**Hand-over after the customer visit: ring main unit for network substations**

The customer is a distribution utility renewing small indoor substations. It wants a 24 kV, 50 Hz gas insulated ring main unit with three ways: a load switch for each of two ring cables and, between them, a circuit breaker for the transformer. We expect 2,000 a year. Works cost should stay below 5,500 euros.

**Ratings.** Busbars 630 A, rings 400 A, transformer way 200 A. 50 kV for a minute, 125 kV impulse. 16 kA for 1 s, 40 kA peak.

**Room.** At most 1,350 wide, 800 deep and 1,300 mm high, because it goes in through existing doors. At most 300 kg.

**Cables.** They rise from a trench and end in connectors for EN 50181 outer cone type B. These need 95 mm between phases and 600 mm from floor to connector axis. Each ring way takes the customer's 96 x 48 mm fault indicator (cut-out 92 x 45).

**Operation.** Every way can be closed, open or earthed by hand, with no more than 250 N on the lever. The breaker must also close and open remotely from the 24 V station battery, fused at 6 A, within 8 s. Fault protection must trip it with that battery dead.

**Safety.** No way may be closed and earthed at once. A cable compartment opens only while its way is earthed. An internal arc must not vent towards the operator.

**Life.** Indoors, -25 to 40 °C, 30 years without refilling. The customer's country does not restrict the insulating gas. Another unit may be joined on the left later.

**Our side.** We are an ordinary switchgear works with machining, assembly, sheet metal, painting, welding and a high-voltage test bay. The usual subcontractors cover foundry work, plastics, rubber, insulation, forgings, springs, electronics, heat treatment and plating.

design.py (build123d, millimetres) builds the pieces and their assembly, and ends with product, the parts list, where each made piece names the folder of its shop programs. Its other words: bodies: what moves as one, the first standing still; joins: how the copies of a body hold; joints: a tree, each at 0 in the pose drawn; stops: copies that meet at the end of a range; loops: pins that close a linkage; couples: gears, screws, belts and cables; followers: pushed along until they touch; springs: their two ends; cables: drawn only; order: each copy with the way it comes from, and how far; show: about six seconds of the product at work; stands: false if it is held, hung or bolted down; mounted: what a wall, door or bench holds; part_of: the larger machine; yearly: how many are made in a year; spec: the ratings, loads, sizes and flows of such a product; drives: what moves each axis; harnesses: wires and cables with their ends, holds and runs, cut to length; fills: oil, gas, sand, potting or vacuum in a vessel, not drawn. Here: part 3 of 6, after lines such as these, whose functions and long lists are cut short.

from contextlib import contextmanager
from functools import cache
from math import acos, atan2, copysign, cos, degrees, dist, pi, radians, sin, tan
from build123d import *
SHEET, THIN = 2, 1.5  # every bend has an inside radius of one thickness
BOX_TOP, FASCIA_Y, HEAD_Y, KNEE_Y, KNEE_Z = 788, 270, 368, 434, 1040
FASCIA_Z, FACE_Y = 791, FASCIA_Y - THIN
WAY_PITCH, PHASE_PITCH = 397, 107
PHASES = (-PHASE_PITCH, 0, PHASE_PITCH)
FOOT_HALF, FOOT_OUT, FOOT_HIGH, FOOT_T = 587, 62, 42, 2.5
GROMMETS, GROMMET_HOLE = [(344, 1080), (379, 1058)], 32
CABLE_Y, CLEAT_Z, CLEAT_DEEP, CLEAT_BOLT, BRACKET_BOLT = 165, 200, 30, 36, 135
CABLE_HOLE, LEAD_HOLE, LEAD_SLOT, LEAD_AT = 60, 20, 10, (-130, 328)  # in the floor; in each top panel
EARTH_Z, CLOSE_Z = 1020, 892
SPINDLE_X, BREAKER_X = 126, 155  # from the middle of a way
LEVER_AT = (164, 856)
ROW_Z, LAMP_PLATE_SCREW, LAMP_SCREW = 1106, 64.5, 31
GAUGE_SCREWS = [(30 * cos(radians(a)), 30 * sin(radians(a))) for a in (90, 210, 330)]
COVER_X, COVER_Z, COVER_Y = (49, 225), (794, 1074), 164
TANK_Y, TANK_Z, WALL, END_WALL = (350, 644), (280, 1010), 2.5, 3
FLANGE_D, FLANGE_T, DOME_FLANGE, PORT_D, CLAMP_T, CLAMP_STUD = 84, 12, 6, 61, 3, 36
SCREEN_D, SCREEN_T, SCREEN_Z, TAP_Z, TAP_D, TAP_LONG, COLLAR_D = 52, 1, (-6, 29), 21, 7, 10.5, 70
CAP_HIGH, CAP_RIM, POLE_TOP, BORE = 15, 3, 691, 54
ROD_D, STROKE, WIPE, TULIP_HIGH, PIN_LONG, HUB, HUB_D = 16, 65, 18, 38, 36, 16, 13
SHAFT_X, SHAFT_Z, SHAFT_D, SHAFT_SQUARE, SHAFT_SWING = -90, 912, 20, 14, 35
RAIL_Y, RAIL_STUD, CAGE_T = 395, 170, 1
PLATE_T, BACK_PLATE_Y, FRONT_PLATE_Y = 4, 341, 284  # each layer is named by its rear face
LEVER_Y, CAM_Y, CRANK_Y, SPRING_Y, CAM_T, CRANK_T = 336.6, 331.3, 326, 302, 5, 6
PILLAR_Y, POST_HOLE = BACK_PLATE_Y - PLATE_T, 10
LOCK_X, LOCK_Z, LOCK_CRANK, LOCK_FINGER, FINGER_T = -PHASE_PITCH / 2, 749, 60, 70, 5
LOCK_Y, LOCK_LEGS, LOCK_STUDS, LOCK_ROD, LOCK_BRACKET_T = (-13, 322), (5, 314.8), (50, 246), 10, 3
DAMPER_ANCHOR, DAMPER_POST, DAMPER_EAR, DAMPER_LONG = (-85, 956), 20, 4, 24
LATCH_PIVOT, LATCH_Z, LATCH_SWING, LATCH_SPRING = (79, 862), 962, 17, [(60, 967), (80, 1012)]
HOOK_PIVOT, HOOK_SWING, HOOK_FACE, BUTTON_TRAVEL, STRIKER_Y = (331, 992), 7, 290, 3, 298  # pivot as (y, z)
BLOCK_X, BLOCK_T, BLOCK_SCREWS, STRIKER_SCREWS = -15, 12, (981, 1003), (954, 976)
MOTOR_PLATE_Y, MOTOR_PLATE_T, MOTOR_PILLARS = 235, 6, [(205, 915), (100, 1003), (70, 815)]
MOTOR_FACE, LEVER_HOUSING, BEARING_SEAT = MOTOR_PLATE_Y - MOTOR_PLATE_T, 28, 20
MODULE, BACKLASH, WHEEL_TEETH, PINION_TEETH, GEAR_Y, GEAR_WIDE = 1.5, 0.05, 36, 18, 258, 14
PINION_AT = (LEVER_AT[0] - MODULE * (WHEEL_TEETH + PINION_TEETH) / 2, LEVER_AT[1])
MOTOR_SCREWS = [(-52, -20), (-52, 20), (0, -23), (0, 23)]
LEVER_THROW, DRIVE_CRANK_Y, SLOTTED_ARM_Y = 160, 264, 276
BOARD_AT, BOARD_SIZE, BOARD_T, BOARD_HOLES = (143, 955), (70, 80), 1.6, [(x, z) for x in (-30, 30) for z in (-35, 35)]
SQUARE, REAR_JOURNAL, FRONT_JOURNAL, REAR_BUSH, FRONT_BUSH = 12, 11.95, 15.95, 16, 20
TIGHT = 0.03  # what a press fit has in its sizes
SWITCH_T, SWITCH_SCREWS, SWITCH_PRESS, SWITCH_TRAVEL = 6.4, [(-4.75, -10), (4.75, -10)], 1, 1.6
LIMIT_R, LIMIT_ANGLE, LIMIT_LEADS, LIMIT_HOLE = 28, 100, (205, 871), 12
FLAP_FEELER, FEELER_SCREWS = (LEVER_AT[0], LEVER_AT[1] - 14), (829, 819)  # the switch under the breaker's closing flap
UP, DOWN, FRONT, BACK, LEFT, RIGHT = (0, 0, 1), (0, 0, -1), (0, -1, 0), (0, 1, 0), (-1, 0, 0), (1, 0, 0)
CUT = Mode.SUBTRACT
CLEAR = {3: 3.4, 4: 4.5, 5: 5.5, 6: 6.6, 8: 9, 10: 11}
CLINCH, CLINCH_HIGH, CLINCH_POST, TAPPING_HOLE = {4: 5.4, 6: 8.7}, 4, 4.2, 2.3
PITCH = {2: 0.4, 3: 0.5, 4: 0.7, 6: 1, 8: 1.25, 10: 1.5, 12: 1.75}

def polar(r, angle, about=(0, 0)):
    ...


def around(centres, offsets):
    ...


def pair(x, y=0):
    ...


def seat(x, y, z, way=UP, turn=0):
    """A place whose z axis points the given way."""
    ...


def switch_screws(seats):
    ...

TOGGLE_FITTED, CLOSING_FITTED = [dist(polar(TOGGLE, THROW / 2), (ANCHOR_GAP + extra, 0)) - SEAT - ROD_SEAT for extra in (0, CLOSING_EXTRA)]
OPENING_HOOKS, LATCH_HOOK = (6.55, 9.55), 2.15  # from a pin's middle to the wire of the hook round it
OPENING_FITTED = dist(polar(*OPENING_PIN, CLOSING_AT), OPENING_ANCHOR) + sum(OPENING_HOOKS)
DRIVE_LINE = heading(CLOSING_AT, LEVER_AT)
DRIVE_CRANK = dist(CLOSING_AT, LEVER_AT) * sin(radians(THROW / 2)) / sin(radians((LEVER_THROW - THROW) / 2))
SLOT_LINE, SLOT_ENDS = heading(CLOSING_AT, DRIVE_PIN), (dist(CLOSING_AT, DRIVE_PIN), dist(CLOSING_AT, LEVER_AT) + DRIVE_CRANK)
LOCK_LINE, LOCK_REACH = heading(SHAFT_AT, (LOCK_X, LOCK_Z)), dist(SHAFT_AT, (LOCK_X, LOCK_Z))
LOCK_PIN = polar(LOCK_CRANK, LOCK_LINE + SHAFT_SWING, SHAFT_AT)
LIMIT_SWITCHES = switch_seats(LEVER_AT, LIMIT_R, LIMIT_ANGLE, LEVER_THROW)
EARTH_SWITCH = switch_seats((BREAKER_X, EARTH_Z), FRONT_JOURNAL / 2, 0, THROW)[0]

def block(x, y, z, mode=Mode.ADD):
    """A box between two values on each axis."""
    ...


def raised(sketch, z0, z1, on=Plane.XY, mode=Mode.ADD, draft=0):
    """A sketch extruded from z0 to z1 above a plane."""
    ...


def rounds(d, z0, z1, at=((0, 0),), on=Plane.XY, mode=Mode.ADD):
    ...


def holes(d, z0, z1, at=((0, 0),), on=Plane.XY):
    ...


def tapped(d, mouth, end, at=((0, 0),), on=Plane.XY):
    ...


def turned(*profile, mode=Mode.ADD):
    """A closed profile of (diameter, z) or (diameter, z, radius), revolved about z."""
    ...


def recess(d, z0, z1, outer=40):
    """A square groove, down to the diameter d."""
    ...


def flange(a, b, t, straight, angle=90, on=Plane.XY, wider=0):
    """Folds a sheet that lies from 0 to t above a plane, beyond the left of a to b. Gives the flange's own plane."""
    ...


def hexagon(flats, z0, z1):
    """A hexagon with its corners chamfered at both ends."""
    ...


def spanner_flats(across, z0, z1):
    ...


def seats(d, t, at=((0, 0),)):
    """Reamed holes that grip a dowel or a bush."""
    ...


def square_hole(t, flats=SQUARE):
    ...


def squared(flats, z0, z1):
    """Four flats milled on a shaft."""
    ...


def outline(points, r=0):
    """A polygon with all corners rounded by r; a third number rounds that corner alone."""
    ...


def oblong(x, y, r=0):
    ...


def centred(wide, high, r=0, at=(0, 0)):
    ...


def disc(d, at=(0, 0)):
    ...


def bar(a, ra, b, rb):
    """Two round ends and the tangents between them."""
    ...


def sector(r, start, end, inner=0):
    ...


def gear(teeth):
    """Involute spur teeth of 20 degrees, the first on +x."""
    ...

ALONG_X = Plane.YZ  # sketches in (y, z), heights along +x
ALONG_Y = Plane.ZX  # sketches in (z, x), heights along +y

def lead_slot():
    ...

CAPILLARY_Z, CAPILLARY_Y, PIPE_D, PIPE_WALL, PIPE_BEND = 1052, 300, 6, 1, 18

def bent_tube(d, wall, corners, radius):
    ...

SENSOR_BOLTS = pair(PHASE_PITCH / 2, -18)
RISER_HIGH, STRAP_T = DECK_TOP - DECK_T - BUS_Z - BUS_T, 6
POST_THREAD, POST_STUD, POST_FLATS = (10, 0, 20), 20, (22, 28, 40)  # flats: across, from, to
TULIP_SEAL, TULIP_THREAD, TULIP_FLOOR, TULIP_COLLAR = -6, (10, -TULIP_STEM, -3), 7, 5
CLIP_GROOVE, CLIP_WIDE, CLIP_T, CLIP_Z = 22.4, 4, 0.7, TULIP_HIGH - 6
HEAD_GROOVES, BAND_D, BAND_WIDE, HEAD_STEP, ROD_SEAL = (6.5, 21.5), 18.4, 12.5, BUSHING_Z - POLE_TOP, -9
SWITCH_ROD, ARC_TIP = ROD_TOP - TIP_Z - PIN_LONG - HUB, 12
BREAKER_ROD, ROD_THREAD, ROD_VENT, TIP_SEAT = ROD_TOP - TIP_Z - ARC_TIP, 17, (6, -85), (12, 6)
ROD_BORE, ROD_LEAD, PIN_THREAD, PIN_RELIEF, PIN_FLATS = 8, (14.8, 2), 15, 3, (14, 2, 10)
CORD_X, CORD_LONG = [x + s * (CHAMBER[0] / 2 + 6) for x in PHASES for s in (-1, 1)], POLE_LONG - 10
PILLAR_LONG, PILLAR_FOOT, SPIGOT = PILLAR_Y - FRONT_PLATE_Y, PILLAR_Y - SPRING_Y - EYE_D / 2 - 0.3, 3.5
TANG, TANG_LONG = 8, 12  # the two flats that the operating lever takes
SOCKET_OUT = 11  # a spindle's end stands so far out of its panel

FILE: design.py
COILS = {  # outer diameter, wire, fitted length, free length, active coils; those that pull have hooks
    "Toggle spring": (34, 6, TOGGLE_FITTED, 92, 7.25),
    "Inner toggle spring": (20, 3.6, TOGGLE_FITTED, 95, 14),
    "Closing spring": (34, 6.5, CLOSING_FITTED, 124, 10),
    "Inner closing spring": (20, 4, CLOSING_FITTED, 126, 18),
    "Opening spring": (30, 5, OPENING_FITTED, 157, 22.5),
    "Latch spring": (8, 1, dist(*LATCH_SPRING) + 2 * LATCH_HOOK, 44, 30),
    "Hook spring": (8, 0.8, PILLAR_Y - HOOK_FACE - 8, 50, 12),
}


def coil_spring(name):
    """The room that the coils take, and the hooks of one that pulls."""
    outer, wire, fitted, free, _ = COILS[name]
    hook = (outer - wire) * (free < fitted)
    with BuildPart() as p:
        rounds(outer, hook, fitted - hook)
        holes(outer - 2 * wire, hook, fitted - hook)
        if hook:
            with Locations(Pos(0, 0, hook / 2), Pos(0, 0, fitted - hook / 2) * Rot(180, 0, 0)):
                add(revolve(disc(wire, (hook / 2, 0)), Axis.Y, 200, mode=Mode.PRIVATE))
                rounds(wire - 0.02, -wire / 50, hook / 2 + wire, [(hook / 2, 0)])
            block((-outer, outer), (-outer, outer), (0, fitted), Mode.INTERSECT)
    return p.part


@cache
def make_toggle_spring():
    """With its inner spring: 750 N at rest, 2750 N at dead centre, 31 J."""
    return coil_spring("Toggle spring")


@cache
def make_inner_toggle_spring():
    return coil_spring("Inner toggle spring")


@cache
def make_closing_spring():
    """With its inner spring: 1800 N at rest, 3900 N at dead centre, 48 J."""
    return coil_spring("Closing spring")


@cache
def make_inner_closing_spring():
    return coil_spring("Inner closing spring")


@cache
def make_opening_spring():
    """Coiled with 185 N of initial tension: 360 N open, 850 N closed, 16 J."""
    return coil_spring("Opening spring")


@cache
def make_latch_spring():
    return coil_spring("Latch spring")


@cache
def make_hook_spring():
    return coil_spring("Hook spring")


@cache
def make_lock_rod():
    with BuildPart() as p:
        rounds(LOCK_ROD, *LOCK_Y)
    return p.part


@cache
def make_lock_lever():
    near, far = (LOCK_REACH - LOCK_CRANK - 2, 0), (dist((LOCK_X, LOCK_Z), LOCK_PIN) + 2, 0)
    with BuildPart() as p:
        raised(bar((0, 0), 10, far, 9), 0, PLATE_T)
        raised(bar(near, 4.15, far, 4.15), 0, PLATE_T, mode=CUT)
        holes(LOCK_ROD + 0.2, 0, PLATE_T)
    return p.part


@cache
def make_lock_finger():
    with BuildPart() as p:
        raised(bar((0, 0), 11, (0, -LOCK_FINGER), 6), 0, FINGER_T)
        holes(LOCK_ROD + 0.2, 0, FINGER_T)
    return p.part


@cache
def make_lock_bracket():
    t, drop = LOCK_BRACKET_T, BOX_TOP - SHEET - LOCK_BRACKET_T - LOCK_Z
    y0, y1 = LOCK_LEGS[0] + 2 * t, LOCK_LEGS[1] - 2 * t
    with BuildPart() as p:
        raised(oblong((-15, 15), (y0, y1)), 0, t)
        flange((15, y0), (-15, y0), t, drop + 8, -90)
        flange((-15, y1), (15, y1), t, drop + 8, -90)
        holes(CLEAR[6], 0, t, [(0, y) for y in LOCK_STUDS])
        holes(LOCK_ROD + 0.3, *LOCK_LEGS, [(-drop, 0)], ALONG_Y)
    return p.part


# ================================================================ the breaker's motor drive
@cache
def make_motor_plate():
    t = MOTOR_PLATE_T
    with BuildPart() as p:
        raised(outline([(58, 806), (184, 806), (218, 862), (218, 930), (180, 1037), (138, 1037), (88, 1016), (58, 900)], 6), 0, t)
        holes(LEVER_HOUSING + 0.2, 0, t, [LEVER_AT])
        seats(FRONT_BUSH, t, [(BREAKER_X, EARTH_Z)])
        holes(20, 0, t, [PINION_AT])
        holes(LIMIT_HOLE, 0, t, [LIMIT_LEADS])
        holes(CLEAR[6], 0, t, MOTOR_PILLARS + around([PINION_AT], MOTOR_SCREWS))
        holes(CLINCH_POST, 0, t, around([BOARD_AT], BOARD_HOLES))
        holes(2, 0, t, switch_screws(LIMIT_SWITCHES + [EARTH_SWITCH]))
        holes(4, 0, t, [(FLAP_FEELER[0], z) for z in FEELER_SCREWS])
    return p.part


SPACER_LONG = FRONT_PLATE_Y - PLATE_T - MOTOR_PLATE_Y
SPACER_THREAD = (6, SPACER_LONG, SPACER_LONG - 13)


@cache
def make_motor_spacer():
    with BuildPart() as p:
        turned((0, -SPIGOT), (POST_HOLE - 0.1, -SPIGOT), (POST_HOLE - 0.1, 0), (16, 0), (16, SPACER_LONG), (0, SPACER_LONG))
        tapped(*SPACER_THREAD)
    return p.part


FEELER_SEAT = seat(FLAP_FEELER[0], COVER_Y - SWITCH_PRESS, FLAP_FEELER[1] - SWITCH_T / 2, UP, 180)


@cache
def make_feeler_bracket():
    """Holds the switch that cuts the motor off while the flap is open for the lever. Drawn about the switch's nose."""
    t, top = SHEET, FEELER_SEAT.position.Z
    foot = FEELER_SEAT.position.Y - MOTOR_FACE
    with BuildPart() as p:
        raised(outline([(-10, foot + 2 * t), (10, foot + 2 * t), (10, -5, 2), (-10, -5, 2)]), 0, t)
        flange((10, foot + 2 * t), (-10, foot + 2 * t), t, 22, -90)
        for x, y in SWITCH_SCREWS:  # slots, to set the switch to the flap
            raised(bar((x, y - 1.5), 1.1, (x, y + 1.5), 1.1), 0, t, mode=CUT)
        holes(CLEAR[4], foot, foot + t, [(z - top + t, 0) for z in FEELER_SCREWS], ALONG_Y)
    return p.part


LIMIT_CAM_Y, MOTOR_SHAFT, KEY = GEAR_Y - GEAR_WIDE, 12, (4, 7.8)  # keyway DIN 6885
WHEEL_SQUARE, PINION_HUB, PINION_LONG, SET_SCREW_Z = SQUARE + 0.1, 22, GEAR_WIDE + 8, GEAR_WIDE + 4
BEARING_LONG, BEARING_FLANGE = 40, LIMIT_CAM_Y - CRANK_T - 0.2 - MOTOR_PLATE_Y
LEVER_HUBS, LEVER_GROOVE = 2 * CRANK_T + GEAR_WIDE, DRIVE_CRANK_Y - MOTOR_PLATE_Y + BEARING_LONG + 0.2


@cache
def make_lever_bearing():
    with BuildPart() as p:
        turned((16, -BEARING_FLANGE), (28, -BEARING_FLANGE), (28, 0), (BEARING_SEAT + TIGHT, 0), (BEARING_SEAT + TIGHT, BEARING_LONG - 1),
               (BEARING_SEAT - 0.5, BEARING_LONG), (16, BEARING_LONG))
    return p.part


@cache
def make_lever_housing():
    """Welded into the motor plate; it takes the lever's and the drive's overhung loads."""
    with BuildPart() as p:
        rounds(LEVER_HOUSING, 0, BEARING_LONG)
        seats(BEARING_SEAT, BEARING_LONG)
    return p.part


@cache
def make_lever_spindle():
    end = DRIVE_CRANK_Y - COVER_Y + SOCKET_OUT
    with BuildPart() as p:
        turned((0, 0), (FRONT_JOURNAL, 0), (FRONT_JOURNAL, end - 1), (14, end), (0, end))
        recess(15.2, LEVER_GROOVE, LEVER_GROOVE + 1.1)
        squared(SQUARE + TIGHT, 0, LEVER_HUBS)
        spanner_flats(TANG, end - TANG_LONG, end)
    return p.part


@cache
def make_limit_cam():
    """Its nose stops the motor at either end of the lever's throw."""
    with BuildPart() as p:
        raised(bar((0, 0), 14, polar(LIMIT_R - 6, LIMIT_ANGLE), 6), 0, CRANK_T)
        square_hole(CRANK_T)
    return p.part


@cache
def make_drive_wheel():
    """Slides onto the square, between the pressed-on cam and crank."""
    with BuildPart() as p:
        raised(gear(WHEEL_TEETH), 0, GEAR_WIDE)
        square_hole(GEAR_WIDE, WHEEL_SQUARE)
    return p.part


@cache
def make_motor_pinion():
    with BuildPart() as p:
        raised(gear(PINION_TEETH), 0, GEAR_WIDE)
        rounds(PINION_HUB, GEAR_WIDE, PINION_LONG)
        holes(MOTOR_SHAFT, 0, PINION_LONG)
        block((0, KEY[1]), (-KEY[0] / 2, KEY[0] / 2), (0, PINION_LONG), CUT)
        holes(4, -PINION_HUB, 0, [(0, SET_SCREW_Z)], ALONG_X)
    return p.part


@cache
def make_drive_crank():
    pin = polar(DRIVE_CRANK, DRIVE_LINE + LEVER_THROW / 2)
    with BuildPart() as p:
        raised(bar((0, 0), 15, pin, 10), 0, CRANK_T)
        square_hole(CRANK_T)
        seats(10, CRANK_T, [pin])
    return p.part


DIE_D, DIE_SQUARE, DIE_LONG, DIE_FLATS, DIE_BORE = 19, 15, SLOTTED_ARM_Y - DRIVE_CRANK_Y - 0.2, CAM_T + 0.2, 10.1


@cache
def make_die_block():
    """Turns on the crank's pin, and slides in the slotted arm."""
    with BuildPart() as p:
        add(ring(DIE_BORE, DIE_D, DIE_LONG))
        squared(DIE_SQUARE, 0, DIE_FLATS)
    return p.part


@cache
def make_slotted_arm():
    """Turns the lever's 160 degrees into the closing spindle's 90."""
    (near, far), half, lean = SLOT_ENDS, DIE_SQUARE / 2 + 0.1, Rot(0, 0, SLOT_LINE)
    with BuildPart() as p:
        rounds(34, 0, CAM_T)
        raised(lean * oblong((0, far + 14), (-14, 14), 6), 0, CAM_T)
        square_hole(CAM_T)
        raised(lean * oblong((near - half - 1, far + half + 1), (-half, half), 1.5), 0, CAM_T, mode=CUT)
    return p.part


# ================================================================ the breaker's current sensors
SENSOR_D, SENSOR_Z = (COLLAR_D + 2, 102), (12, 45)
RING_D, RING_Z, WINDING_T = (81, 93), (16.5, 32.5), 2  # the core, and the build of the winding round it
RING_FACE, RING_R, STAR_T = RING_Z[1] + WINDING_T, sum(RING_D) / 4, 1
SENSOR_RINGS = [(x, 0) for x in PHASES]
SENSOR_TERMINALS = [polar(RING_R, 270, at) for at in SENSOR_RINGS] + [polar(RING_R, 240, SENSOR_RINGS[0])]  # L1, L2, L3, star point


def wound_core():
    """On its front, a gap parts the winding's start from its end."""
    t, (d0, d1), (z0, z1) = WINDING_T, RING_D, RING_Z
    with BuildPart() as p:
        revolve(Plane.XZ * oblong((d0 / 2 - t, d1 / 2 + t), (z0 - t, z1 + t)), Axis.Z)
        holes(4, z1, z1 + t, [polar(RING_R, 254)])
    return p.part


@cache
def make_sensor_core():
    with BuildPart() as p:
        rounds(RING_D[1], *RING_Z)
        holes(RING_D[0], *RING_Z)
    return p.part


@cache
def make_sensor_winding():
    """2000 turns: 200 A in the bushing give the relay 0.1 A, which also power it."""
    with BuildPart() as p:
        add(wound_core())
        add(make_sensor_core(), mode=CUT)
    return p.part


@cache
def make_star_link():
    """Joins the ends of two windings."""
    with BuildPart() as p:
        raised(centred(PHASE_PITCH - 2 * RING_R + 6, 6, 1), 0, STAR_T)
    return p.part


@cache
def make_sensor_block():
    """Stands on two feet, round the collars of the breaker's bushings."""
    with BuildPart() as p:
        rounds(SENSOR_D[1], *SENSOR_Z, SENSOR_RINGS)
        block(PHASES[::2], (-28, 28), SENSOR_Z)
        holes(SENSOR_D[0], *SENSOR_Z, SENSOR_RINGS)
        fillet(p.edges().group_by(Axis.Z)[-1], 1.5)
        rounds(14, 0, SENSOR_Z[0], SENSOR_BOLTS)
        holes(CLEAR[6], 0, SENSOR_Z[1], SENSOR_BOLTS)
        with Locations(*SENSOR_RINGS):
            add(wound_core(), mode=CUT)
        with Locations(*((*at, RING_FACE) for at in pair(PHASE_PITCH / 2))):
            add(make_star_link(), mode=CUT)
        holes(TAP_D, RING_FACE, SENSOR_Z[1], SENSOR_TERMINALS)
    return p.part


# ================================================================ the operating lever, which is kept on the tank's lid
LEVER_TUBE, LEVER_BEND, LEVER_ARM, LEVER_REACH, GRIP_LONG = (20, 2.5), 50, 330, 90, 100
HEAD_D, HEAD_LONG, HEAD_SEAT, HEAD_RELIEF = 25, 34, (20.1, 22), (17.5, TANG_LONG)
LEVER_PATH = [(0, 0, HEAD_SEAT[1]), (0, 0, LEVER_REACH), (LEVER_ARM, 0, LEVER_REACH)]
HEAD_BORE, DOG_ANGLES, LEVER_FREE = 16.5, (135, 315), LEVER_THROW / 2 + 5  # the dogs' angles from the lever's arm
CLIP_HIGH, LEVER_CLIPS = 16, [(-60, 615), (120, 615)]


@cache
def make_lever_head():
    """Its two dogs drive a spindle's tang, and let it run ahead to its stop once the spring is past dead centre."""
    apex = (TANG / 2 / cos(radians(LEVER_FREE / 2)), 0)
    dog = outline([apex] + [polar(HEAD_BORE / 2, s * (90 - LEVER_FREE / 2), apex) for s in (-1, 1)])
    opening = disc(HEAD_BORE) - [Rot(0, 0, angle) * dog for angle in DOG_ANGLES]
    with BuildPart() as p:
        turned((0, 0), (HEAD_D - 2, 0), (HEAD_D, 1), (HEAD_D, HEAD_LONG), (0, HEAD_LONG))
        holes(*HEAD_RELIEF, HEAD_LONG)
        holes(*HEAD_SEAT, HEAD_LONG)
        raised(opening, 0, TANG_LONG, mode=CUT)
    return p.part


@cache
def make_lever_tube():
    return bent_tube(*LEVER_TUBE, LEVER_PATH, LEVER_BEND)


@cache
def make_lever_grip():
    d = LEVER_TUBE[0] - 0.5  # stretched on
    with BuildPart() as p:
        turned((0, 0), (d, 0), (d, -GRIP_LONG), (d + 5, -GRIP_LONG, 1), (d + 5, 3, 4), (0, 3))
    return p.part


@cache
def make_lever_clip():
    t, r = 0.6, LEVER_TUBE[0] / 2
    (y, z), lip = polar(r, -45), polar(r + t / 2, 45)
    jaw = sector(r + t, -45, 45, r) + bar(lip, t / 2, polar(4, 50, lip), t / 2)
    jaw += outline([(0, -CLIP_HIGH), (y + t, -CLIP_HIGH), (y + t, z + t / 2), (y, z - t / 6), (y, t - CLIP_HIGH), (0, t - CLIP_HIGH)])
    with BuildPart() as p:
        raised(Pos(0, CLIP_HIGH) * jaw, -7, 7, ALONG_X)
        mirror(about=Plane.XZ)
        holes(CLEAR[6], 0, t)
    return p.part


# ================================================================ bought units
def panel_case(wide, high, deep):
    """The case behind a bezel, with a spring catch on each side."""
    block((-wide / 2, wide / 2), (-high / 2, high / 2), (-deep, 0))
    for s in (-1, 1):
        raised(outline([(-THIN, s * wide / 2), (-THIN, s * (wide / 2 + 0.8)), (-12, s * wide / 2)]), -8, 8, ALONG_Y)


RELAY_LCD, FAULT_LCD = (82, 30, 1, (-15, 27)), (46, 14, 1, (-15, 3))
RELAY_DEEP, FAULT_DEEP, LAMP_DEEP = 48, 62, 32
PLUGS = {"Micro-Fit 2x2": (7.1, 7.1, 6), "pluggable 3.81 4": (16.2, 11.2, 6)}  # socket: wide, high, deep
SOCKETS = {  # the plug, and the socket's mouth on its unit
    "relay input": ("pluggable 3.81 4", seat(-25, 20, -RELAY_DEEP, DOWN)),
    "relay output": ("pluggable 3.81 4", seat(15, 20, -RELAY_DEEP, DOWN)),
    "fault": ("Micro-Fit 2x2", seat(-25, 0, -FAULT_DEEP, DOWN)),
    "lamps": ("Micro-Fit 2x2", seat(-10, 0, -LAMP_DEEP, DOWN)),
}


def sockets(*names):
    for plug, mouth in map(SOCKETS.get, names):
        wide, high, deep = PLUGS[plug]
        raised(centred(wide, high), 0, -deep, Plane(mouth), CUT)


@cache
def make_relay():
    with BuildPart() as p:
        raised(centred(176, 140, 3), 0, 14)
        chamfer(p.edges().group_by(Axis.Z)[-1], 1.5)
        raised(centred(163, 114, 2, (0, -5)), 14, 15.5)
        block((-82, 82), (-3.5, -2.5), (14.3, 16), CUT)
        raised(centred(98, 44, 3, (-19, 28)), 14.7, 16, mode=CUT)
        raised(centred(*RELAY_LCD), 11, 16, mode=CUT)
        raised(centred(28, 44, 1, (66, 23)), 15, 16, mode=CUT)
        holes(17, 14.3, 16, [(-58, -3), (43, -3)])
        rounds(12, 14, 16.5, [(-58, -3), (43, -3)])
        holes(3, 14.5, 16, [(43, 17 + 7.7 * k) for k in range(4)])
        holes(3, 13, 16, [(47, 56), (55, 56)])
        holes(3, 13, 16, [(27, -10)])  # for a seal
        for x in (-35, 35):  # hinges of the flap over the keys
            raised(centred(35, 6.5, 0.5, (x, -65)), 14, 15.5)
        for size, z, mode in (((10, 6), 14.3, CUT), ((8, 4.5), 14, Mode.ADD)):
            with BuildSketch(Plane.XY.offset(z)):
                with Locations((-32, -26), (2, -26)):
                    Ellipse(*size)
            extrude(amount=2.5, mode=mode)
        panel_case(161.6, 120.6, RELAY_DEEP)
        sockets("relay input", "relay output")
    return p.part


def pane(size):
    with BuildPart() as p:
        raised(centred(*size), 0, 1)
    return p.part


@cache
def make_relay_display():
    return pane(RELAY_LCD)


@cache
def make_fault_indicator():
    with BuildPart() as p:
        raised(centred(96, 48, 2), 0, 17)
        chamfer(p.edges().group_by(Axis.Z)[-1], 1.2)
        raised(centred(*FAULT_LCD), 14.5, 17, mode=CUT)
        rounds(4, 17, 17.6, [(36, 12), (36, -4), (-21, -15), (-9, -15), (3, -15)])
        panel_case(91.6, 44.6, FAULT_DEEP)
        sockets("fault")
    return p.part


@cache
def make_fault_display():
    return pane(FAULT_LCD)


@cache
def make_voltage_indicator():
    lamps = [(-13.5, 5), (0, 5), (13.5, 5)]
    with BuildPart() as p:
        raised(centred(69, 36, 2), 0, 10)
        for s in (-1, 1):
            raised(bar((s * LAMP_SCREW, 0), 4, (s * 40, 0), 4), 3, 10, mode=CUT)
        holes(CLEAR[3], 0, 3, pair(LAMP_SCREW))
        holes(9, 8, 10, lamps)
        with Locations(*((x, y, 8) for x, y in lamps)):
            Sphere(3.2)
        raised(bar((-24, -10), 4, (24, -10), 4), 10, 12)
        holes(4, 6, 12, around(lamps, [(0, -15)]))
        block((-26, 26), (-15, 15), (-LAMP_DEEP, 0))
        sockets("lamps")
    return p.part


@cache
def make_gas_gauge():
    stub = FACE_Y - CAPILLARY_Y
    with BuildPart() as p:
        turned((6, stub - 8), (14, stub - 8), (14, -24), (49, -24), (49, THIN), (53, THIN), (53, 9), (50, 11), (46, 11), (46, 8), (0, 8), (0, stub), (6, stub))
    return p.part


@cache
def make_gauge_flange():
    with BuildPart() as p:
        add(ring(49, 68, THIN))
        holes(CLEAR[3], 0, THIN, GAUGE_SCREWS)
    return p.part


GAUGE_LCD = (28, 14, 0.5, (0, 3))


@cache
def make_gauge_dial():
    with BuildPart() as p:
        rounds(46, 0, 1.5)
        raised(centred(*GAUGE_LCD), 0, 1.5, mode=CUT)
        rounds(5, 1.5, 2.5, pair(9, -13))
    return p.part


@cache
def make_gauge_display():
    return pane(GAUGE_LCD)

@cache
def make_fill_valve():
    socket = CAPILLARY_Z - TANK_Z[1] - 20
    with BuildPart() as p:
        hexagon(19, 0, 16)
        rounds(14, 16, socket + 8)
        rounds(12, -12, 0)
        holes(6, socket, socket + 8)
        holes(4, -12, socket)
    return p.part


@cache
def make_selector_switch():
    with BuildPart() as p:
        turned((0, -38), (20, -38), (20, -12), (22, -12), (22, 0), (26, 0), (26, 3), (10, 3), (10, -10), (0, -10))
    return p.part


@cache
def make_selector_knob():
    with BuildPart() as p:
        turned((0, -10), (9.9, -10), (9.9, 3.1), (24, 3.1), (23, 16), (0, 16))
        raised(bar((0, 0), 12, (6, -12), 2), 16, 30)
        for s in (-1, 1):
            raised(outline([(22, s * 13), (31, s * 13), (31, s * 3)]), -16, 16, ALONG_Y, CUT)
    return p.part


def plug(head, hole, high):
    """A head on four sprung legs, whose barbs catch behind the panel."""
    with BuildPart() as p:
        turned((0, 0), (hole - 2, 0), (hole - 2, -5), (hole - 0.6, -5), (hole + 0.8, -THIN), (hole, -THIN), (hole, 0), (head, 0),
               (head, high / 2), (head - 3, high), (0, high))
        for turn in (45, 135):
            raised(Rot(0, 0, turn) * centred(head, hole / 2), -5, 0, mode=CUT)
    return p.part


@cache
def make_window():
    return plug(26, 22, 1)


@cache
def make_sight_bush():
    """Its tube reaches to the position indicator."""
    with BuildPart() as p:
        add(plug(26, 22, 1))
        rounds(19.4, -5, 0)
        holes(18, -5, 1)
    return p.part


@cache
def make_small_plug():
    return plug(26, 22, 2)


@cache
def make_large_plug():
    with BuildPart() as p:
        add(plug(40, 32, 3))
        turned((0, 1.5), (26, 1.5), (29, 3), (0, 3), mode=CUT)
    return p.part


@cache
def make_grommet():
    d, t = GROMMET_HOLE, SHEET
    with BuildPart() as p:
        turned((0, -1), (d - 4, -1), (d - 4, -t - 2.5), (d + 5, -t - 2.5), (d + 8, -t), (d, -t), (d, 0), (d + 9, 0), (d + 9, 3),
               (d + 5, 5), (d - 2, 5), (d - 6, 0.5), (0, 0.5))
    return p.part


@cache
def make_lead_grommet():
    d, t = LEAD_HOLE, SHEET
    with BuildPart() as p:
        turned((d - 5, -t - 2.5), (d + 3, -t - 2.5), (d + 6, -t), (d, -t), (d, 0), (d + 6, 0), (d + 5, 2.5), (d - 5, 2.5))
        raised(lead_slot(), -9, 9, mode=CUT)
    return p.part


@cache
def make_cable_sleeve():  # it is cut back to the cable's size on site
    d = CABLE_HOLE
    with BuildPart() as p:
        turned((d - 6, 0), (d + 0.4, 0), (d + 0.4, SHEET), (d + 9, SHEET), (d + 9, 5), (d - 4, 5), (22, 42), (0, 42), (0, 40), (19.5, 40), (d - 6, 3))
    return p.part


@cache
def make_screen_tap():
    with BuildPart() as p:
        rounds(TAP_D, -TAP_LONG, 0)
        holes(4, -8.5, 0)
    return p.part


MOTOR_CAP, STRIKER_LONG = (-40, 120, 22), 44


@cache
def make_gear_motor():
    x, end, z = MOTOR_CAP
    with BuildPart() as p:
        raised(oblong((-63, 25), (-30, 30), 8), 0, 42)
        rounds(40, 30, end, [(z, x)], ALONG_Y)
        rounds(19.9, -3, 0)
        holes(12.1, -3, 20)
        holes(6, 0, 14, MOTOR_SCREWS)
    return p.part


@cache
def make_motor_shaft():
    with BuildPart() as p:
        rounds(MOTOR_SHAFT - 0.02, 0, GEAR_Y - MOTOR_FACE + 20)
        block((0, KEY[1] - 0.3), (0.01 - KEY[0] / 2, KEY[0] / 2 - 0.01), (2, PINION_LONG - 2))
    return p.part


@cache
def make_damper():  # takes up what is left of a stroke's energy
    eye, ear = (DAMPER_ANCHOR[0] - SHAFT_X, DAMPER_ANCHOR[1] - SHAFT_Z), CRANK_Y - CRANK_T - PILLAR_Y + DAMPER_POST
    with BuildPart() as p:
        turned((0, 1), (60, 1, 1), (60, DAMPER_LONG - 1, 3), (0, DAMPER_LONG - 1))
        raised(bar((0, 0), 20, eye, 8), ear, ear + DAMPER_EAR)
        holes(26.1, 0, DAMPER_LONG)
        holes(CLEAR[6], 0, DAMPER_LONG, [eye])
    return p.part


@cache
def make_damper_rotor():
    with BuildPart() as p:
        rounds(26, 0, DAMPER_LONG)
        square_hole(DAMPER_LONG, SHAFT_SQUARE + 0.05)
    return p.part


@cache
def make_striker():
    with BuildPart() as p:
        raised(centred(22, 26, 2), -STRIKER_LONG, -8)
        holes(5.1, -24, -8)
        holes(3, -11, -5, [(0, z - HOOK_PIVOT[1]) for z in STRIKER_SCREWS], ALONG_X)
    return p.part


@cache
def make_striker_plunger():
    with BuildPart() as p:
        turned((0, -24), (5, -24), (5, -1.5), (2, 0), (0, 0))
    return p.part


@cache
def make_cable_cleat():
    with BuildPart() as p:
        raised(outline([(0, -45), (0, 45), (44, 45), (44, 27), (58, 14), (58, -14), (44, -27), (44, -45)], 3), -20, 20, ALONG_Y)
        holes(40, -20, 20, [(CLEAT_DEEP, 0)], ALONG_Y)
        holes(CLEAR[8], 0, 44, pair(CLEAT_BOLT))
    return p.part


@cache
def make_desiccant():
    with BuildPart() as p:
        raised(centred(90, 100, 10), 0, 20)
    return p.part


@cache
def make_chamber_seal():
    with BuildPart() as p:
        rounds(2, -CORD_LONG / 2, CORD_LONG / 2)
    return p.part


@cache
def make_contact_band():  # a slit band of bowed louvres
    t, half = 0.3, BAND_WIDE / 2
    back = [(BAND_D / 2, -half), (BAND_D / 2, 1.5 - half), (ROD_D / 2 + t, -1), (ROD_D / 2 + t, 1), (BAND_D / 2, half - 1.5), (BAND_D / 2, half)]
    with BuildPart() as p:
        revolve(Plane.XZ * outline(back + [(r - t, z) for r, z in back[::-1]]), Axis.Z, 350)
    return p.part


@cache
def make_finger_clip():  # its gap lies over a slit
    with BuildPart() as p:
        revolve(Rot(0, 0, 15) * (Plane.XZ * oblong((CLIP_GROOVE / 2, CLIP_GROOVE / 2 + CLIP_T), (-CLIP_WIDE / 2, CLIP_WIDE / 2))), Axis.Z, 330)
    return p.part


@cache
def make_terminal_rail():  # DIN rail 35 x 7.5
    edge = [(13.5, 0), (13.5, 6.5), (17.5, 6.5), (17.5, 7.5), (12.5, 7.5), (12.5, 1)]
    with BuildPart() as p:
        raised(outline(edge + [(-y, z) for y, z in edge[::-1]]), -RAIL_STUD - 12, RAIL_STUD + 12, ALONG_X)
        holes(6.3, 0, 1, pair(RAIL_STUD))
    return p.part


TERMINALS, TERMINAL_PITCH, TERMINAL_HIGH = 20, 6.2, 44


@cache
def make_terminal_strip():
    half, top = TERMINALS * TERMINAL_PITCH / 2, TERMINAL_HIGH
    with BuildPart() as p:
        raised(outline([(-21, 4), (21, 4), (21, 32), (12, top), (-12, top), (-21, 32)]), -half, half, ALONG_X)
        block((-half, half), (-17.6, 17.6), (6.4, 7.5), CUT)
        block((-half, half), (-16.9, 16.9), (4, 6.4), CUT)
        holes(4, top - 8, top, [(TERMINAL_PITCH * (k + 0.5) - half, y) for k in range(TERMINALS) for y in (-8, 8)])
    return p.part


SADDLE = 4.5


@cache
def make_tie_mount():  # the wires lie along x
    with BuildPart() as p:
        raised(centred(25, 25, 2), 0, 1.5)
        raised(centred(9, 7, 1), 1.5, SADDLE)
        block((-2.2, 2.2), (-4, 4), (1.5, 3.2), CUT)
    return p.part


@cache
def make_micro_switch():  # the origin is the free plunger's nose
    with BuildPart() as p:
        raised(oblong((-10, 10), (-15, -3.5), 0.8), 0, SWITCH_T)
        block((-2.05, 2.05), (-7, 0), (1.15, 5.25), CUT)
        block((-2.85, 2.85), (-8 - SWITCH_TRAVEL, -7), (1.15, 5.25), CUT)
        holes(2.2, 0, SWITCH_T, SWITCH_SCREWS)
    return p.part


@cache
def make_switch_plunger():
    with BuildPart() as p:
        raised(bar((0, -2), 2, (0, -6), 2) + oblong((-2.8, 2.8), (-8, -7)), 1.2, 5.2)
    return p.part


@cache
def make_control_board():  # reverses and stops the motor
    with BuildPart() as p:
        raised(centred(*BOARD_SIZE, 2), 0, BOARD_T)
        holes(3.2, 0, BOARD_T, BOARD_HOLES)
    return p.part


# ================================================================ standard parts
FLANGED = {5: (8, 11.8, 5), 6: (10, 14, 6), 10: (15, 21.8, 10)}  # flats, flange, height
HEX = {2: (4, 1.4, 1.6), 4: (7, 2.8, 3.2), 5: (8, 3.5, 4.7), 6: (10, 4, 5.2), 8: (13, 5.3, 6.8), 10: (16, 6.4, 8.4)}  # flats, head, nut


def shank(d, long):
    turned((0, 0), (d, 0), (d, 0.6 - long), (d - 1.2, -long), (0, -long))


@cache
def hex_bolt(d, long):
    with BuildPart() as p:
        hexagon(HEX[d][0], 0, HEX[d][1])
        shank(d, long)
    return p.part


def flanged_head(d):
    flats, rim, high = FLANGED[d]
    hexagon(flats, 1, high)
    turned((0, 0), (rim, 0), (rim, 1.1), (flats, 2), (0, 2))


@cache
def flange_bolt(long, d=6):
    with BuildPart() as p:
        flanged_head(d)
        shank(d, long)
    return p.part


@cache
def flange_nut(d):
    with BuildPart() as p:
        flanged_head(d)
        holes(d, 0, FLANGED[d][2])
    return p.part


@cache
def sems_bolt(long):
    """The origin lies under the captive washer."""
    with BuildPart() as p:
        rounds(22, 0, 2)
        hexagon(HEX[10][0], 2, 2 + HEX[10][1])
        shank(10, long - 2)
    return p.part


@cache
def hex_nut(d):
    with BuildPart() as p:
        hexagon(HEX[d][0], 0, HEX[d][2])
        holes(d, 0, HEX[d][2])
    return p.part


@cache
def pan_screw(d, long, head, high):
    with BuildPart() as p:
        turned((0, 0), (head, 0), (head, 0.45 * high), (0.6 * head, high), (0, high))
        for wide, thin in ((0.55, 0.12), (0.12, 0.55)):
            raised(centred(wide * head, thin * head), 0.4 * high, high, mode=CUT)
        shank(d, long)
    return p.part


@cache
def set_screw(d, long):
    with BuildPart() as p:
        shank(d, long)
        raised(outline([polar(d / 4 / cos(radians(30)), 60 * k) for k in range(6)]), -d / 2, 0, mode=CUT)
    return p.part


@cache
def button_screw(long=10, collar=0):
    with BuildPart() as p:
        turned((0, 0), (10.5, 0), (10.5, 0.5), (9.5, 1.3), (7.5, 2.5), (5, 3.3), (0, 3.3))
        if collar:
            rounds(collar, 0, 1.2)
        raised(outline([polar(2.3, 60 * k) for k in range(6)]), 1, 3.3, mode=CUT)
        shank(6, long)
    return p.part


@cache
def ring(bore, outer, long, rim=0, rim_high=0):
    """A washer, spacer or bush; a rim stands below z = 0."""
    with BuildPart() as p:
        rounds(outer, 0, long)
        if rim:
            rounds(rim, -rim_high, 0)
        holes(bore, -rim_high, long)
    return p.part


@cache
def pin(d, long):
    with BuildPart() as p:
        turned((0, 0), (0.8 * d, 0), (d, 0.1 * d), (d, long - 0.1 * d), (0.8 * d, long), (0, long))
    return p.part


PIN_NECK = 2.4


@cache
def anchor_pin(long):
    with BuildPart() as p:
        add(pin(5, long))
        recess(3.2, long - PIN_NECK - 0.8, long - PIN_NECK + 0.8)
    return p.part


@cache
def stud(d, long):
    with BuildPart() as p:
        turned((0, 0), (d, 0), (d, long - 0.6), (d - 1.2, long), (0, long))
    return p.part


@cache
def hex_spacer(long, stud_long):
    with BuildPart() as p:
        hexagon(10, 0, long)
        holes(6, max(long - 17, 8), long)
        shank(6, stud_long)
    return p.part


@cache
def o_ring(bore, cord):
    with BuildPart() as p:
        Torus((bore + cord) / 2, cord / 2)
    return p.part


@cache
def circlip(groove, wide, t):
    """Widest at its back, with a lug on each side of the gap."""
    lugs = [polar(groove / 2 + 2, s * 20) for s in (-1, 1)]
    with BuildPart() as p:
        rounds(groove + 1.4 * wide, 0, t, [(-0.3 * wide, 0)])
        rounds(4, 0, t, lugs)
        holes(groove, 0, t)
        holes(2, 0, t, lugs)
        block((0, groove), (-1, 1), (0, t), CUT)
    return p.part


@cache
def e_clip(groove, outer, t):
    with BuildPart() as p:
        add(ring(groove, outer, t))
        block((0, outer), (-0.4 * groove, 0.4 * groove), (0, t), CUT)
    return p.part


@cache
def rivet():
    with BuildPart() as p:
        turned((0, -3.8), (3.4, -3.3), (5.2, -2), (3, -2), (3, 0), (5.2, 0), (3.4, 1.3), (0, 1.8))
    return p.part


# ================================================================ the list of pieces
def thread(male, d, pitch, a, b):
    """A thread between two points, or between two heights on the z axis."""
    a, b = (list(v) if isinstance(v, tuple) else [0, 0, v] for v in (a, b))
    return {"male": male, "d": d, "pitch": pitch, "from": a, "to": b}


def made(material, finish, *names, **more):
    return {n: {"folder": n.lower().replace(" ", "_"), "material": material, "finish": finish, **more} for n in names}


def bought(what, finish, material, grams, *threads, **more):
    return {"bought": what, "finish": finish, "material": material, "grams": grams, **({"threads": list(threads)} if threads else {}), **more}


WHITE, DARK, ZINC, STAINLESS, BLACK = "#ececee paint", "#3b444b paint", "zinc steel", "stainless steel", "black plastic"
LCD, RESIN = "#8f9470 plastic", "#7a2f22 plastic"
RELAY = "self-powered overcurrent and earth fault relay with trip capacitor and direct remote trip input, 176 x 140"
FAULT = "fault passage indicator, 96 x 48"
GAUGE = "digital SF6 density gauge, 50 mm, 6 mm compression fitting"
MOTOR = "spur gear motor 24 V DC 80 W, 10 rpm, 30 N m, with release clutch"
STRIKER = "trip solenoid actuator with return spring, 24 V pulse, 80 N over 4 mm"
DAMPER = "rotary vane damper, both ways, 90 degrees, 1 N m s, 40 N m, hub 14 square"
SELECTOR = "22 mm selector switch, two positions, 24 V 6 A"
SWITCH = "sealed subminiature micro switch with plunger and leads, 24 V 3 A"
PIECES = {
    **made("steel DC01", WHITE, "Left side panel", "Right side panel", "Left top panel", "Middle top panel", "Right top panel",
           "Floor plate", "Switch door", "Breaker door", "Door handle", "Side cover", "Duct cover"),
    **made("structural steel S355", WHITE, "Door keeper"),
    **made("steel DC01", DARK, "Fascia", "Drive cover", "Lamp plate"),
    **made("galvanised steel DX51D", ZINC, "Foot", "Corner post", "Outer partition", "Inner partition", "Arc shield", "Cable bracket",
           "Feeler bracket"),
    **made("mild steel S235", ZINC, "Coupling plate", "Short coupling plate", "Lock lever", "Trip block", "Coil core", "Limit cam"),
    **made("structural steel S355", ZINC, "Switch back plate", "Breaker back plate", "Switch front plate", "Breaker front plate",
           "Motor plate", "Motor spacer", "Lever housing", "Lever head", "Lever tube", "Lock rod", "Lock finger", "Lock bracket"),
    **made("wear steel 450 HB", "blackened steel", "Earthing crank", "Closing crank", "Crank cheek", "Cam", "Breaker cam", "Trip pawl",
           "Trip latch", "Return catch", "Trip hook", "Floating lever", "Switch link", "Breaker link", "Shaft crank", "Drive crank", "Slotted arm"),
    **made("alloy steel 42CrMo4", ZINC, "Switch spindle", "Breaker earthing spindle", "Breaker closing spindle", "Lever spindle"),
    **made("alloy steel 42CrMo4", "blackened steel", "Drive wheel", "Motor pinion", "Spring post"),
    **made("free-cutting steel 11SMnPb30", ZINC, "Coupling pin", "Pillar", "Spring trunnion", "Spring sleeve", "Spring rod",
           "Closing spring rod", "Hook pin"),
    **made("spring steel", "blackened steel", *COILS),
    **made("bronze CuSn12", "bronze", "Lever bearing", "Die block"),
    **made("stainless steel 304", STAINLESS, "Tank shell", "Tank rear wall", "Left end wall", "Right end wall", "Tank stiffener", "Tank stay",
           "Port plate", "Relief flange", "Weld boss", "Tank apron", "Seal housing", "Fill boss", "Gauge pipe", "Relief ring",
           "Bursting disc", "Desiccant cage", "Clamp plate", "Extension clamp plate"),
    **made("stainless steel 17-4PH", STAINLESS, "Main shaft"),
    **made("aluminium 1050-H14", "aluminium", "Rating plate"),
    **made("brass C260", "brass", "Screen ring"),
    **made("brass C260", "tin", "Star link"),
    **made("rubber EPDM", "black rubber", "Relief gasket"),
    **made("silicone", "grey rubber", "Extension plug"),
    **made("cast epoxy", RESIN, "Cable bushing", "Extension bushing", "Plug core"),
    **made("copper ETP", "silver", "Bushing conductor", "Extension conductor", "Busbar", "Riser", "Long riser", "Pole strap"),
    **made("copper ETP", "tin", "Earth bar", "Earth strap"),
    **made("copper ETP", "copper", "Coil base", "Shunt electrode", "Chamber shield"),
    **made("copper ETP", "silver", "Pole head", threads=[thread(True, 24, 1.5, -3, -CAP_HIGH)]),
    **made("copper ETP", "silver", "Switch rod",
           threads=[thread(False, 10, 1.5, 0, -ROD_THREAD), thread(False, 10, 1.5, -SWITCH_ROD, ROD_THREAD - SWITCH_ROD)]),
    **made("copper ETP", "silver", "Breaker rod", threads=[thread(False, 10, 1.5, 0, -ROD_THREAD)]),
    **made("copper CuCr1Zr", "silver", "Contact pin", threads=[thread(True, 10, 1.5, -HUB - PIN_RELIEF, -HUB - PIN_THREAD)]),
    **made("copper ETP", "silver", "Riser post",
           threads=[thread(False, 10, 1.5, *POST_THREAD[1:]), thread(True, 10, 1.5, RISER_HIGH + 3, RISER_HIGH + POST_STUD)]),
    **made("copper CuCr1Zr", "silver", "Tulip contact", threads=[thread(False, 10, 1.5, *TULIP_THREAD[1:])]),
    **made("copper CuCr1Zr", "copper", "Arc track"),
    **made("tungsten-copper contact", "copper", "Arcing tip"),
    **made("copper winding", "copper", "Arc coil", "Sensor winding"),
    **made("grain-oriented electrical steel", "steel", "Sensor core"),
    **made("cast polyurethane", BLACK, "Sensor block"),
    **made("ceramic steatite", "#e8e2d0 plastic", "Core sheath"),
    **made("GPO-3 laminate", "#a8392c plastic", "Pole deck"),
    **made("filament-wound GRP", "#b9b477 plastic", "Puffer tube"),
    **made("pultruded GRP", "#b9b477 plastic", "Yoke pin"),
    **made("BMC", "#c9c9c2 plastic", "Contact carrier"),
    **made("SMC", "#c9c9c2 plastic", "Shaft arm"),
    **made("PBT-GF30 V0", "#c9c9c2 plastic", "Pole cap", threads=[thread(False, 24, 1.5, 0, CAP_HIGH)]),
    **made("acetal (POM)", "white plastic", "Puffer piston"),
    **made("PC V0", "#8d9296 plastic", "Breaker shell"),
    **made("PC", "clear", "Earthing cover"),
    **made("PA6-GF30", "#35383b plastic", "Socket flap", "Position indicator"),
    **made("PA6-GF30", "#e8302a plastic", "Trip button"),
    **made("ABS", "white plastic", "Label plate"),
    **made("zinc", "chrome", "Flap hasp"),
    **made("FR4", "green plastic", "Control board"),
    "Relay": bought(RELAY, "#4b535b plastic", "PC", 720),
    "Relay display": bought(RELAY, LCD, "glass", 20),
    "Fault indicator": bought(FAULT, "#3f434b plastic", "PC", 170),
    "Fault display": bought(FAULT, LCD, "glass", 5),
    "Voltage indicator": bought("three-phase voltage presence indicator, IEC 62271-206", BLACK, "PC", 80),
    "Gas gauge": bought(GAUGE, STAINLESS, "stainless steel 304", 220),
    "Gauge flange": bought(GAUGE, "bronze", "brass C260", 22),
    "Gauge dial": bought(GAUGE, "#d5d5d8 plastic", "PC", 4),
    "Gauge display": bought(GAUGE, "#55594a plastic", "glass", 2),
    "Fill valve": bought("SF6 fill valve M12, 6 mm compression fitting", "brass", "brass CW617N", 55, thread(True, 12, 1.75, 0, -12)),
    "Selector switch": bought(SELECTOR, "aluminium", "PA6", 45, thread(True, 22, 1, 0, -12)),
    "Selector nut": bought("ring nut M22 x 1", BLACK, "PA6", 2, thread(False, 22, 1, 0, 6)),
    "Selector knob": bought(SELECTOR, "aluminium", "aluminium 6061-T6", 25),
    "Gear motor": bought(MOTOR, "aluminium", "aluminium A380", 1300, *(thread(False, 6, 1, (x, y, 0), (x, y, 14)) for x, y in MOTOR_SCREWS)),
    "Motor shaft": bought(MOTOR, "steel", "steel C45", 45),
    "Striker": bought(STRIKER, ZINC, "mild steel S235", 120,
                      *(thread(False, 3, 0.5, (-11, 0, z - HOOK_PIVOT[1]), (-5, 0, z - HOOK_PIVOT[1])) for z in STRIKER_SCREWS)),
    "Striker plunger": bought(STRIKER, "steel", "mild steel S235", 4),
    "Damper": bought(DAMPER, "aluminium", "zinc", 270),
    "Damper rotor": bought(DAMPER, "steel", "steel C45", 60),
    "Micro switch": bought(SWITCH, BLACK, "PBT-GF30", 3),
    "Switch plunger": bought(SWITCH, "red plastic", "acetal (POM)", 0.2),
    "Tie mount": bought("self-adhesive cable tie mount 25 x 25", "white plastic", "PA6", 1.3),
    "Lead bush": bought("push-in nylon bush for a 12 mm hole, bore 9", BLACK, "PA6", 0.5),
    "Lever grip": bought("rubber hand grip for a 20 mm tube, 100 long", "black rubber", "rubber EPDM", 22),
    "Lever clip": bought("spring tool clip for 19 to 22 mm", ZINC, "spring steel", 5, flexible=True),
    "Cable cleat": bought("single cable cleat for 26 to 40 mm", BLACK, "PA6-GF30", 130),
    "Desiccant": bought("molecular sieve bag, 150 g", "white plastic", "felt", 150),  # zeolite beads in a fleece bag
    "Terminal rail": bought("DIN rail 35 x 7.5, EN 60715", ZINC, "steel DC01", 130),
    "Terminal strip": bought("20 rail terminals 4 mm2, two with 6 A fuses", "grey plastic", "PA6", 220),
    "Window": bought("clear push-in window for a 22 mm hole", "clear", "PC", 2),
    "Sight bush": bought("snap bush for a 22 mm hole, bore 18", "#2b2b2d plastic", "PA6", 1),
    "Small plug": bought("blanking plug for a 22 mm hole", "#4b535b plastic", "PA6", 2),
    "Large plug": bought("blanking plug for a 32 mm hole", "#2b2b2d plastic", "PA6", 5),
    "Grommet": bought("blind grommet for a 32 mm hole", "black rubber", "rubber EPDM", 7),
    "Lead grommet": bought("slotted edge grommet for a 20 mm hole, bore 15", "black rubber", "rubber EPDM", 2),
    "Cable sleeve": bought("conical cable entry sleeve for a 60 mm hole, cables to 50", "black rubber", "rubber EPDM", 20),
    **{name: bought("closed brass insert DIN 16903 M4, for casting in", "brass", "brass C360", 2.4, thread(False, 4, 0.7, 0, -8.5))
       for name in ("Screen tap", "Sensor terminal")},
    "Finger clip": bought("flat spring clip, strip 4 x 0.7, 20.5 inside when free", STAINLESS, "stainless spring steel 301", 1.5, flexible=True),
    "Contact band": bought("silvered louvred contact band for a 16 mm rod, 12.5 wide", "steel", "beryllium copper", 2, flexible=True),
    "Shaft bush": bought("wrapped PTFE-lined bush ISO 3547, 20 x 23 x 15", "bronze", "phosphor bronze", 12),
    "Rear bush": bought("flanged sintered bronze bush 12 x 16", "bronze", "sintered bronze", 13),
    "Front bush": bought("flanged sintered bronze bush 16 x 20", "bronze", "sintered bronze", 6),
    "Latch bush": bought("steel spacer 6.2 x 10 x 5.6", ZINC, "mild steel S235", 2),
    **{f"Clamp spacer {long}": bought(f"stainless spacer 6.4 x 12 x {long}", STAINLESS, "stainless steel 304", round(0.64 * long))
       for long in (DOME_FLANGE, FLANGE_T)},
    "Damper post": bought("hexagon spacer M6 x 20, male and female", ZINC, "free-cutting steel 11SMnPb30", 13,
                          thread(True, 6, 1, 0, -10), thread(False, 6, 1, DAMPER_POST, 8)),
    "Fascia spacer": bought("hexagon spacer M6 x 70, male and female", ZINC, "mild steel S235", 46, thread(True, 6, 1, 0, -8), thread(False, 6, 1, 70, 53)),
    "Serrated washer": bought("serrated lock washer DIN 6798 M6", ZINC, "spring steel", 0.4),
    "Push-on washer": bought("push-on retaining washer for a 10 mm rod", "blackened steel", "spring steel", 1),
    "Shaft circlip": bought("circlip DIN 471 20 x 1.2", "blackened steel", "spring steel", 1.3, flexible=True),
    "Spindle circlip": bought("circlip DIN 471 16 x 1", "blackened steel", "spring steel", 1, flexible=True),
    **{f"Anchor pin 5x{long}": bought(f"grooved pin with neck DIN 1469 5 x {long}", "steel", "steel C45", 2) for long in (12, 16)},
    "Flap pin": bought("spring pin ISO 8752 3 x 34", "blackened steel", "spring steel", 1),
    "Arm pin": bought("spring pin ISO 8752 5 x 45", "blackened steel", "spring steel", 5),
    "Flange bolt": bought("serrated hexagon flange bolt DIN 6921 M6x16", "blackened steel", "bolt steel 23MnB4", 7, thread(True, 6, 1, 0, -16)),
    "Short flange bolt": bought("serrated hexagon flange bolt DIN 6921 M6x10", "blackened steel", "bolt steel 23MnB4", 6, thread(True, 6, 1, 0, -10)),
    "Long flange bolt": bought("hexagon flange bolt DIN 6921 M6x20", ZINC, "bolt steel 23MnB4", 8, thread(True, 6, 1, 0, -20)),
    "Flange bolt M5": bought("hexagon flange bolt DIN 6921 M5x16", ZINC, "bolt steel 23MnB4", 4, thread(True, 5, 0.8, 0, -16)),
    **{f"Flange nut M{d}": bought(f"serrated hexagon flange nut DIN 6923 M{d}", ZINC, "bolt steel 23MnB4", grams, thread(False, d, pitch, 0, d))
       for d, pitch, grams in ((5, 0.8, 2), (10, 1.5, 11))},
    **{f"Sems bolt M10x{long}": bought(f"hexagon bolt with captive conical washer DIN 6900-5 M10x{long}", ZINC, "bolt steel 23MnB4", grams,
                                       thread(True, 10, 1.5, 0, 2 - long)) for long, grams in ((20, 26), (25, 29), (30, 32))},
    "Plate screw": bought("flanged button head screw ISO 7380-2 M6x16", ZINC, "bolt steel 23MnB4", 5, thread(True, 6, 1, 0, -16)),
    "Floor bolt": bought("hexagon anchor bolt M6, drawn down to the floor", ZINC, "bolt steel 23MnB4", 4,
                         thread(True, 6, 1, 0, -FOOT_T - 2), hosted=True),  # its sleeve is set in the substation's floor
    "Floor washer": bought("washer ISO 7094 M6", ZINC, "mild steel S235", 5),
    **{f"Weld stud M{d}x{long}": bought(f"weld stud ISO 13918 M{d}x{long}", STAINLESS, "stainless steel 304", round(d * d * long / 160),
                                        thread(True, d, PITCH[d], 0, long)) for d, long in ((6, 14), (6, 25), (8, 22), (10, 20))},
    **{f"Bolt M{d}x{long}": {"bought": f"ISO4017 M{d}x{long}"}
       for d, long in ((4, 6), (6, 55), (8, 16), (8, 25), (8, 60), (10, 25), (10, 30), (10, 35))},
    **{f"Nut M{d}": {"bought": f"ISO4032 M{d}"} for d in (2, 5, 6, 8, 10)},
    **{f"Washer M{d}": {"bought": f"ISO7089 M{d}"} for d in (6, 8)},
    "Conical washer": bought("conical spring washer DIN 6796 M10", ZINC, "spring steel", 4),
    **{f"Clinch nut M{d}": {"bought": f"CLINCH M{d}"} for d in CLINCH},
    "Hard clinch nut M6": {"bought": "CLINCH M6", "material": "stainless steel 420"},  # hardened, for stainless sheet
    **{f"Stud M{d}x{long}": {"bought": f"STUD M{d}x{long}"} for d, long in ((5, 20), (6, 20))},
    "Stud M6x12": {"bought": "STUD M6x12", "finish": WHITE},
    **{f"Dowel {d}x{long}": {"bought": f"ISO2338 {d}x{long}"} for d, long in ((5, 10), (5, 20), (8, 26))},
    **{f"Dowel {d}x{long}": bought(f"hardened dowel ISO 8734 {d} m6 x {long}", "steel", "bearing steel 100Cr6", round(d * d * long / 162))
       for d, long in ((10, 10), (10, 16), (10, 18), (12, 50))},
    **{f"Screw M{d}x{long}": {"bought": f"ISO7045 M{d}x{long}"} for d, long in ((2, 10), (3, 8), (3, 16), (4, 8), (4, 12), (6, 10))},
    "Set screw": {"bought": "ISO4026 M4x5"},
    "Button screw": {"bought": "ISO7380 M6x10", "finish": ZINC},
    "Black screw": {"bought": "TAPPING 2.9x9.5", "finish": "blackened steel"},
    "Tapping screw": {"bought": "TAPPING 3.5x9.5"},
    "Standoff": {"bought": "STANDOFF M3x12"},
    "Rivet": {"bought": "RIVET 3x2", "finish": "blackened steel"},
    "Hook clip": {"bought": "DIN6799 4"},
    "Flange seal": {"bought": "ORING 70x3", "material": "rubber EPDM"},
    "Shaft seal": {"bought": "ORING 19.5x3", "material": "rubber EPDM"},
    "Tulip seal": {"bought": "ORING 17x3", "material": "rubber EPDM"},
    "Fill seal": {"bought": "ORING 13x2", "material": "rubber EPDM"},
    "Rod seal": {"bought": "ORING 15.5x2", "material": "rubber EPDM"},
    "Chamber seal": bought("round EPDM cord, 2 mm", "black rubber", "rubber EPDM", 1),
}

# ================================================================ how it goes together, in order
PLACES, BODIES, JOINS, ORDER = {name: [] for name in PIECES}, {"frame": []}, [], []
JOINTS, STOPS, LOOPS, SPRINGS, FOLLOWERS, HARNESSES = [], [], [], [], [], []
benches = [ORDER]


def put(piece, places, body="frame", way=None, travel=40, **how):
    """Adds copies and the steps that fit them, along their own z axis unless a way or a path is given.
    weld=, press= and the like name the copy, or the copies, that each is joined to. Gives the last copy's name."""
    step, by_way = {k: how.pop(k) for k in ("path", "in_place") if k in how}, {}
    for place in places if isinstance(places, list) else [places]:
        PLACES[piece].append(place)
        copy = f"{piece}-{len(PLACES[piece])}"
        BODIES.setdefault(body, []).append(copy)
        JOINS.extend([copy, other, kind] for kind, others in how.items() for other in (others if isinstance(others, list) else [others]))
        by_way.setdefault(way or tuple(round(v, 6) + 0 for v in Plane(place).z_dir), []).append(copy)
    benches[-1].extend({"put": copies, **(step or {"from": list(w), "travel": travel})} for w, copies in by_way.items())
    return copy
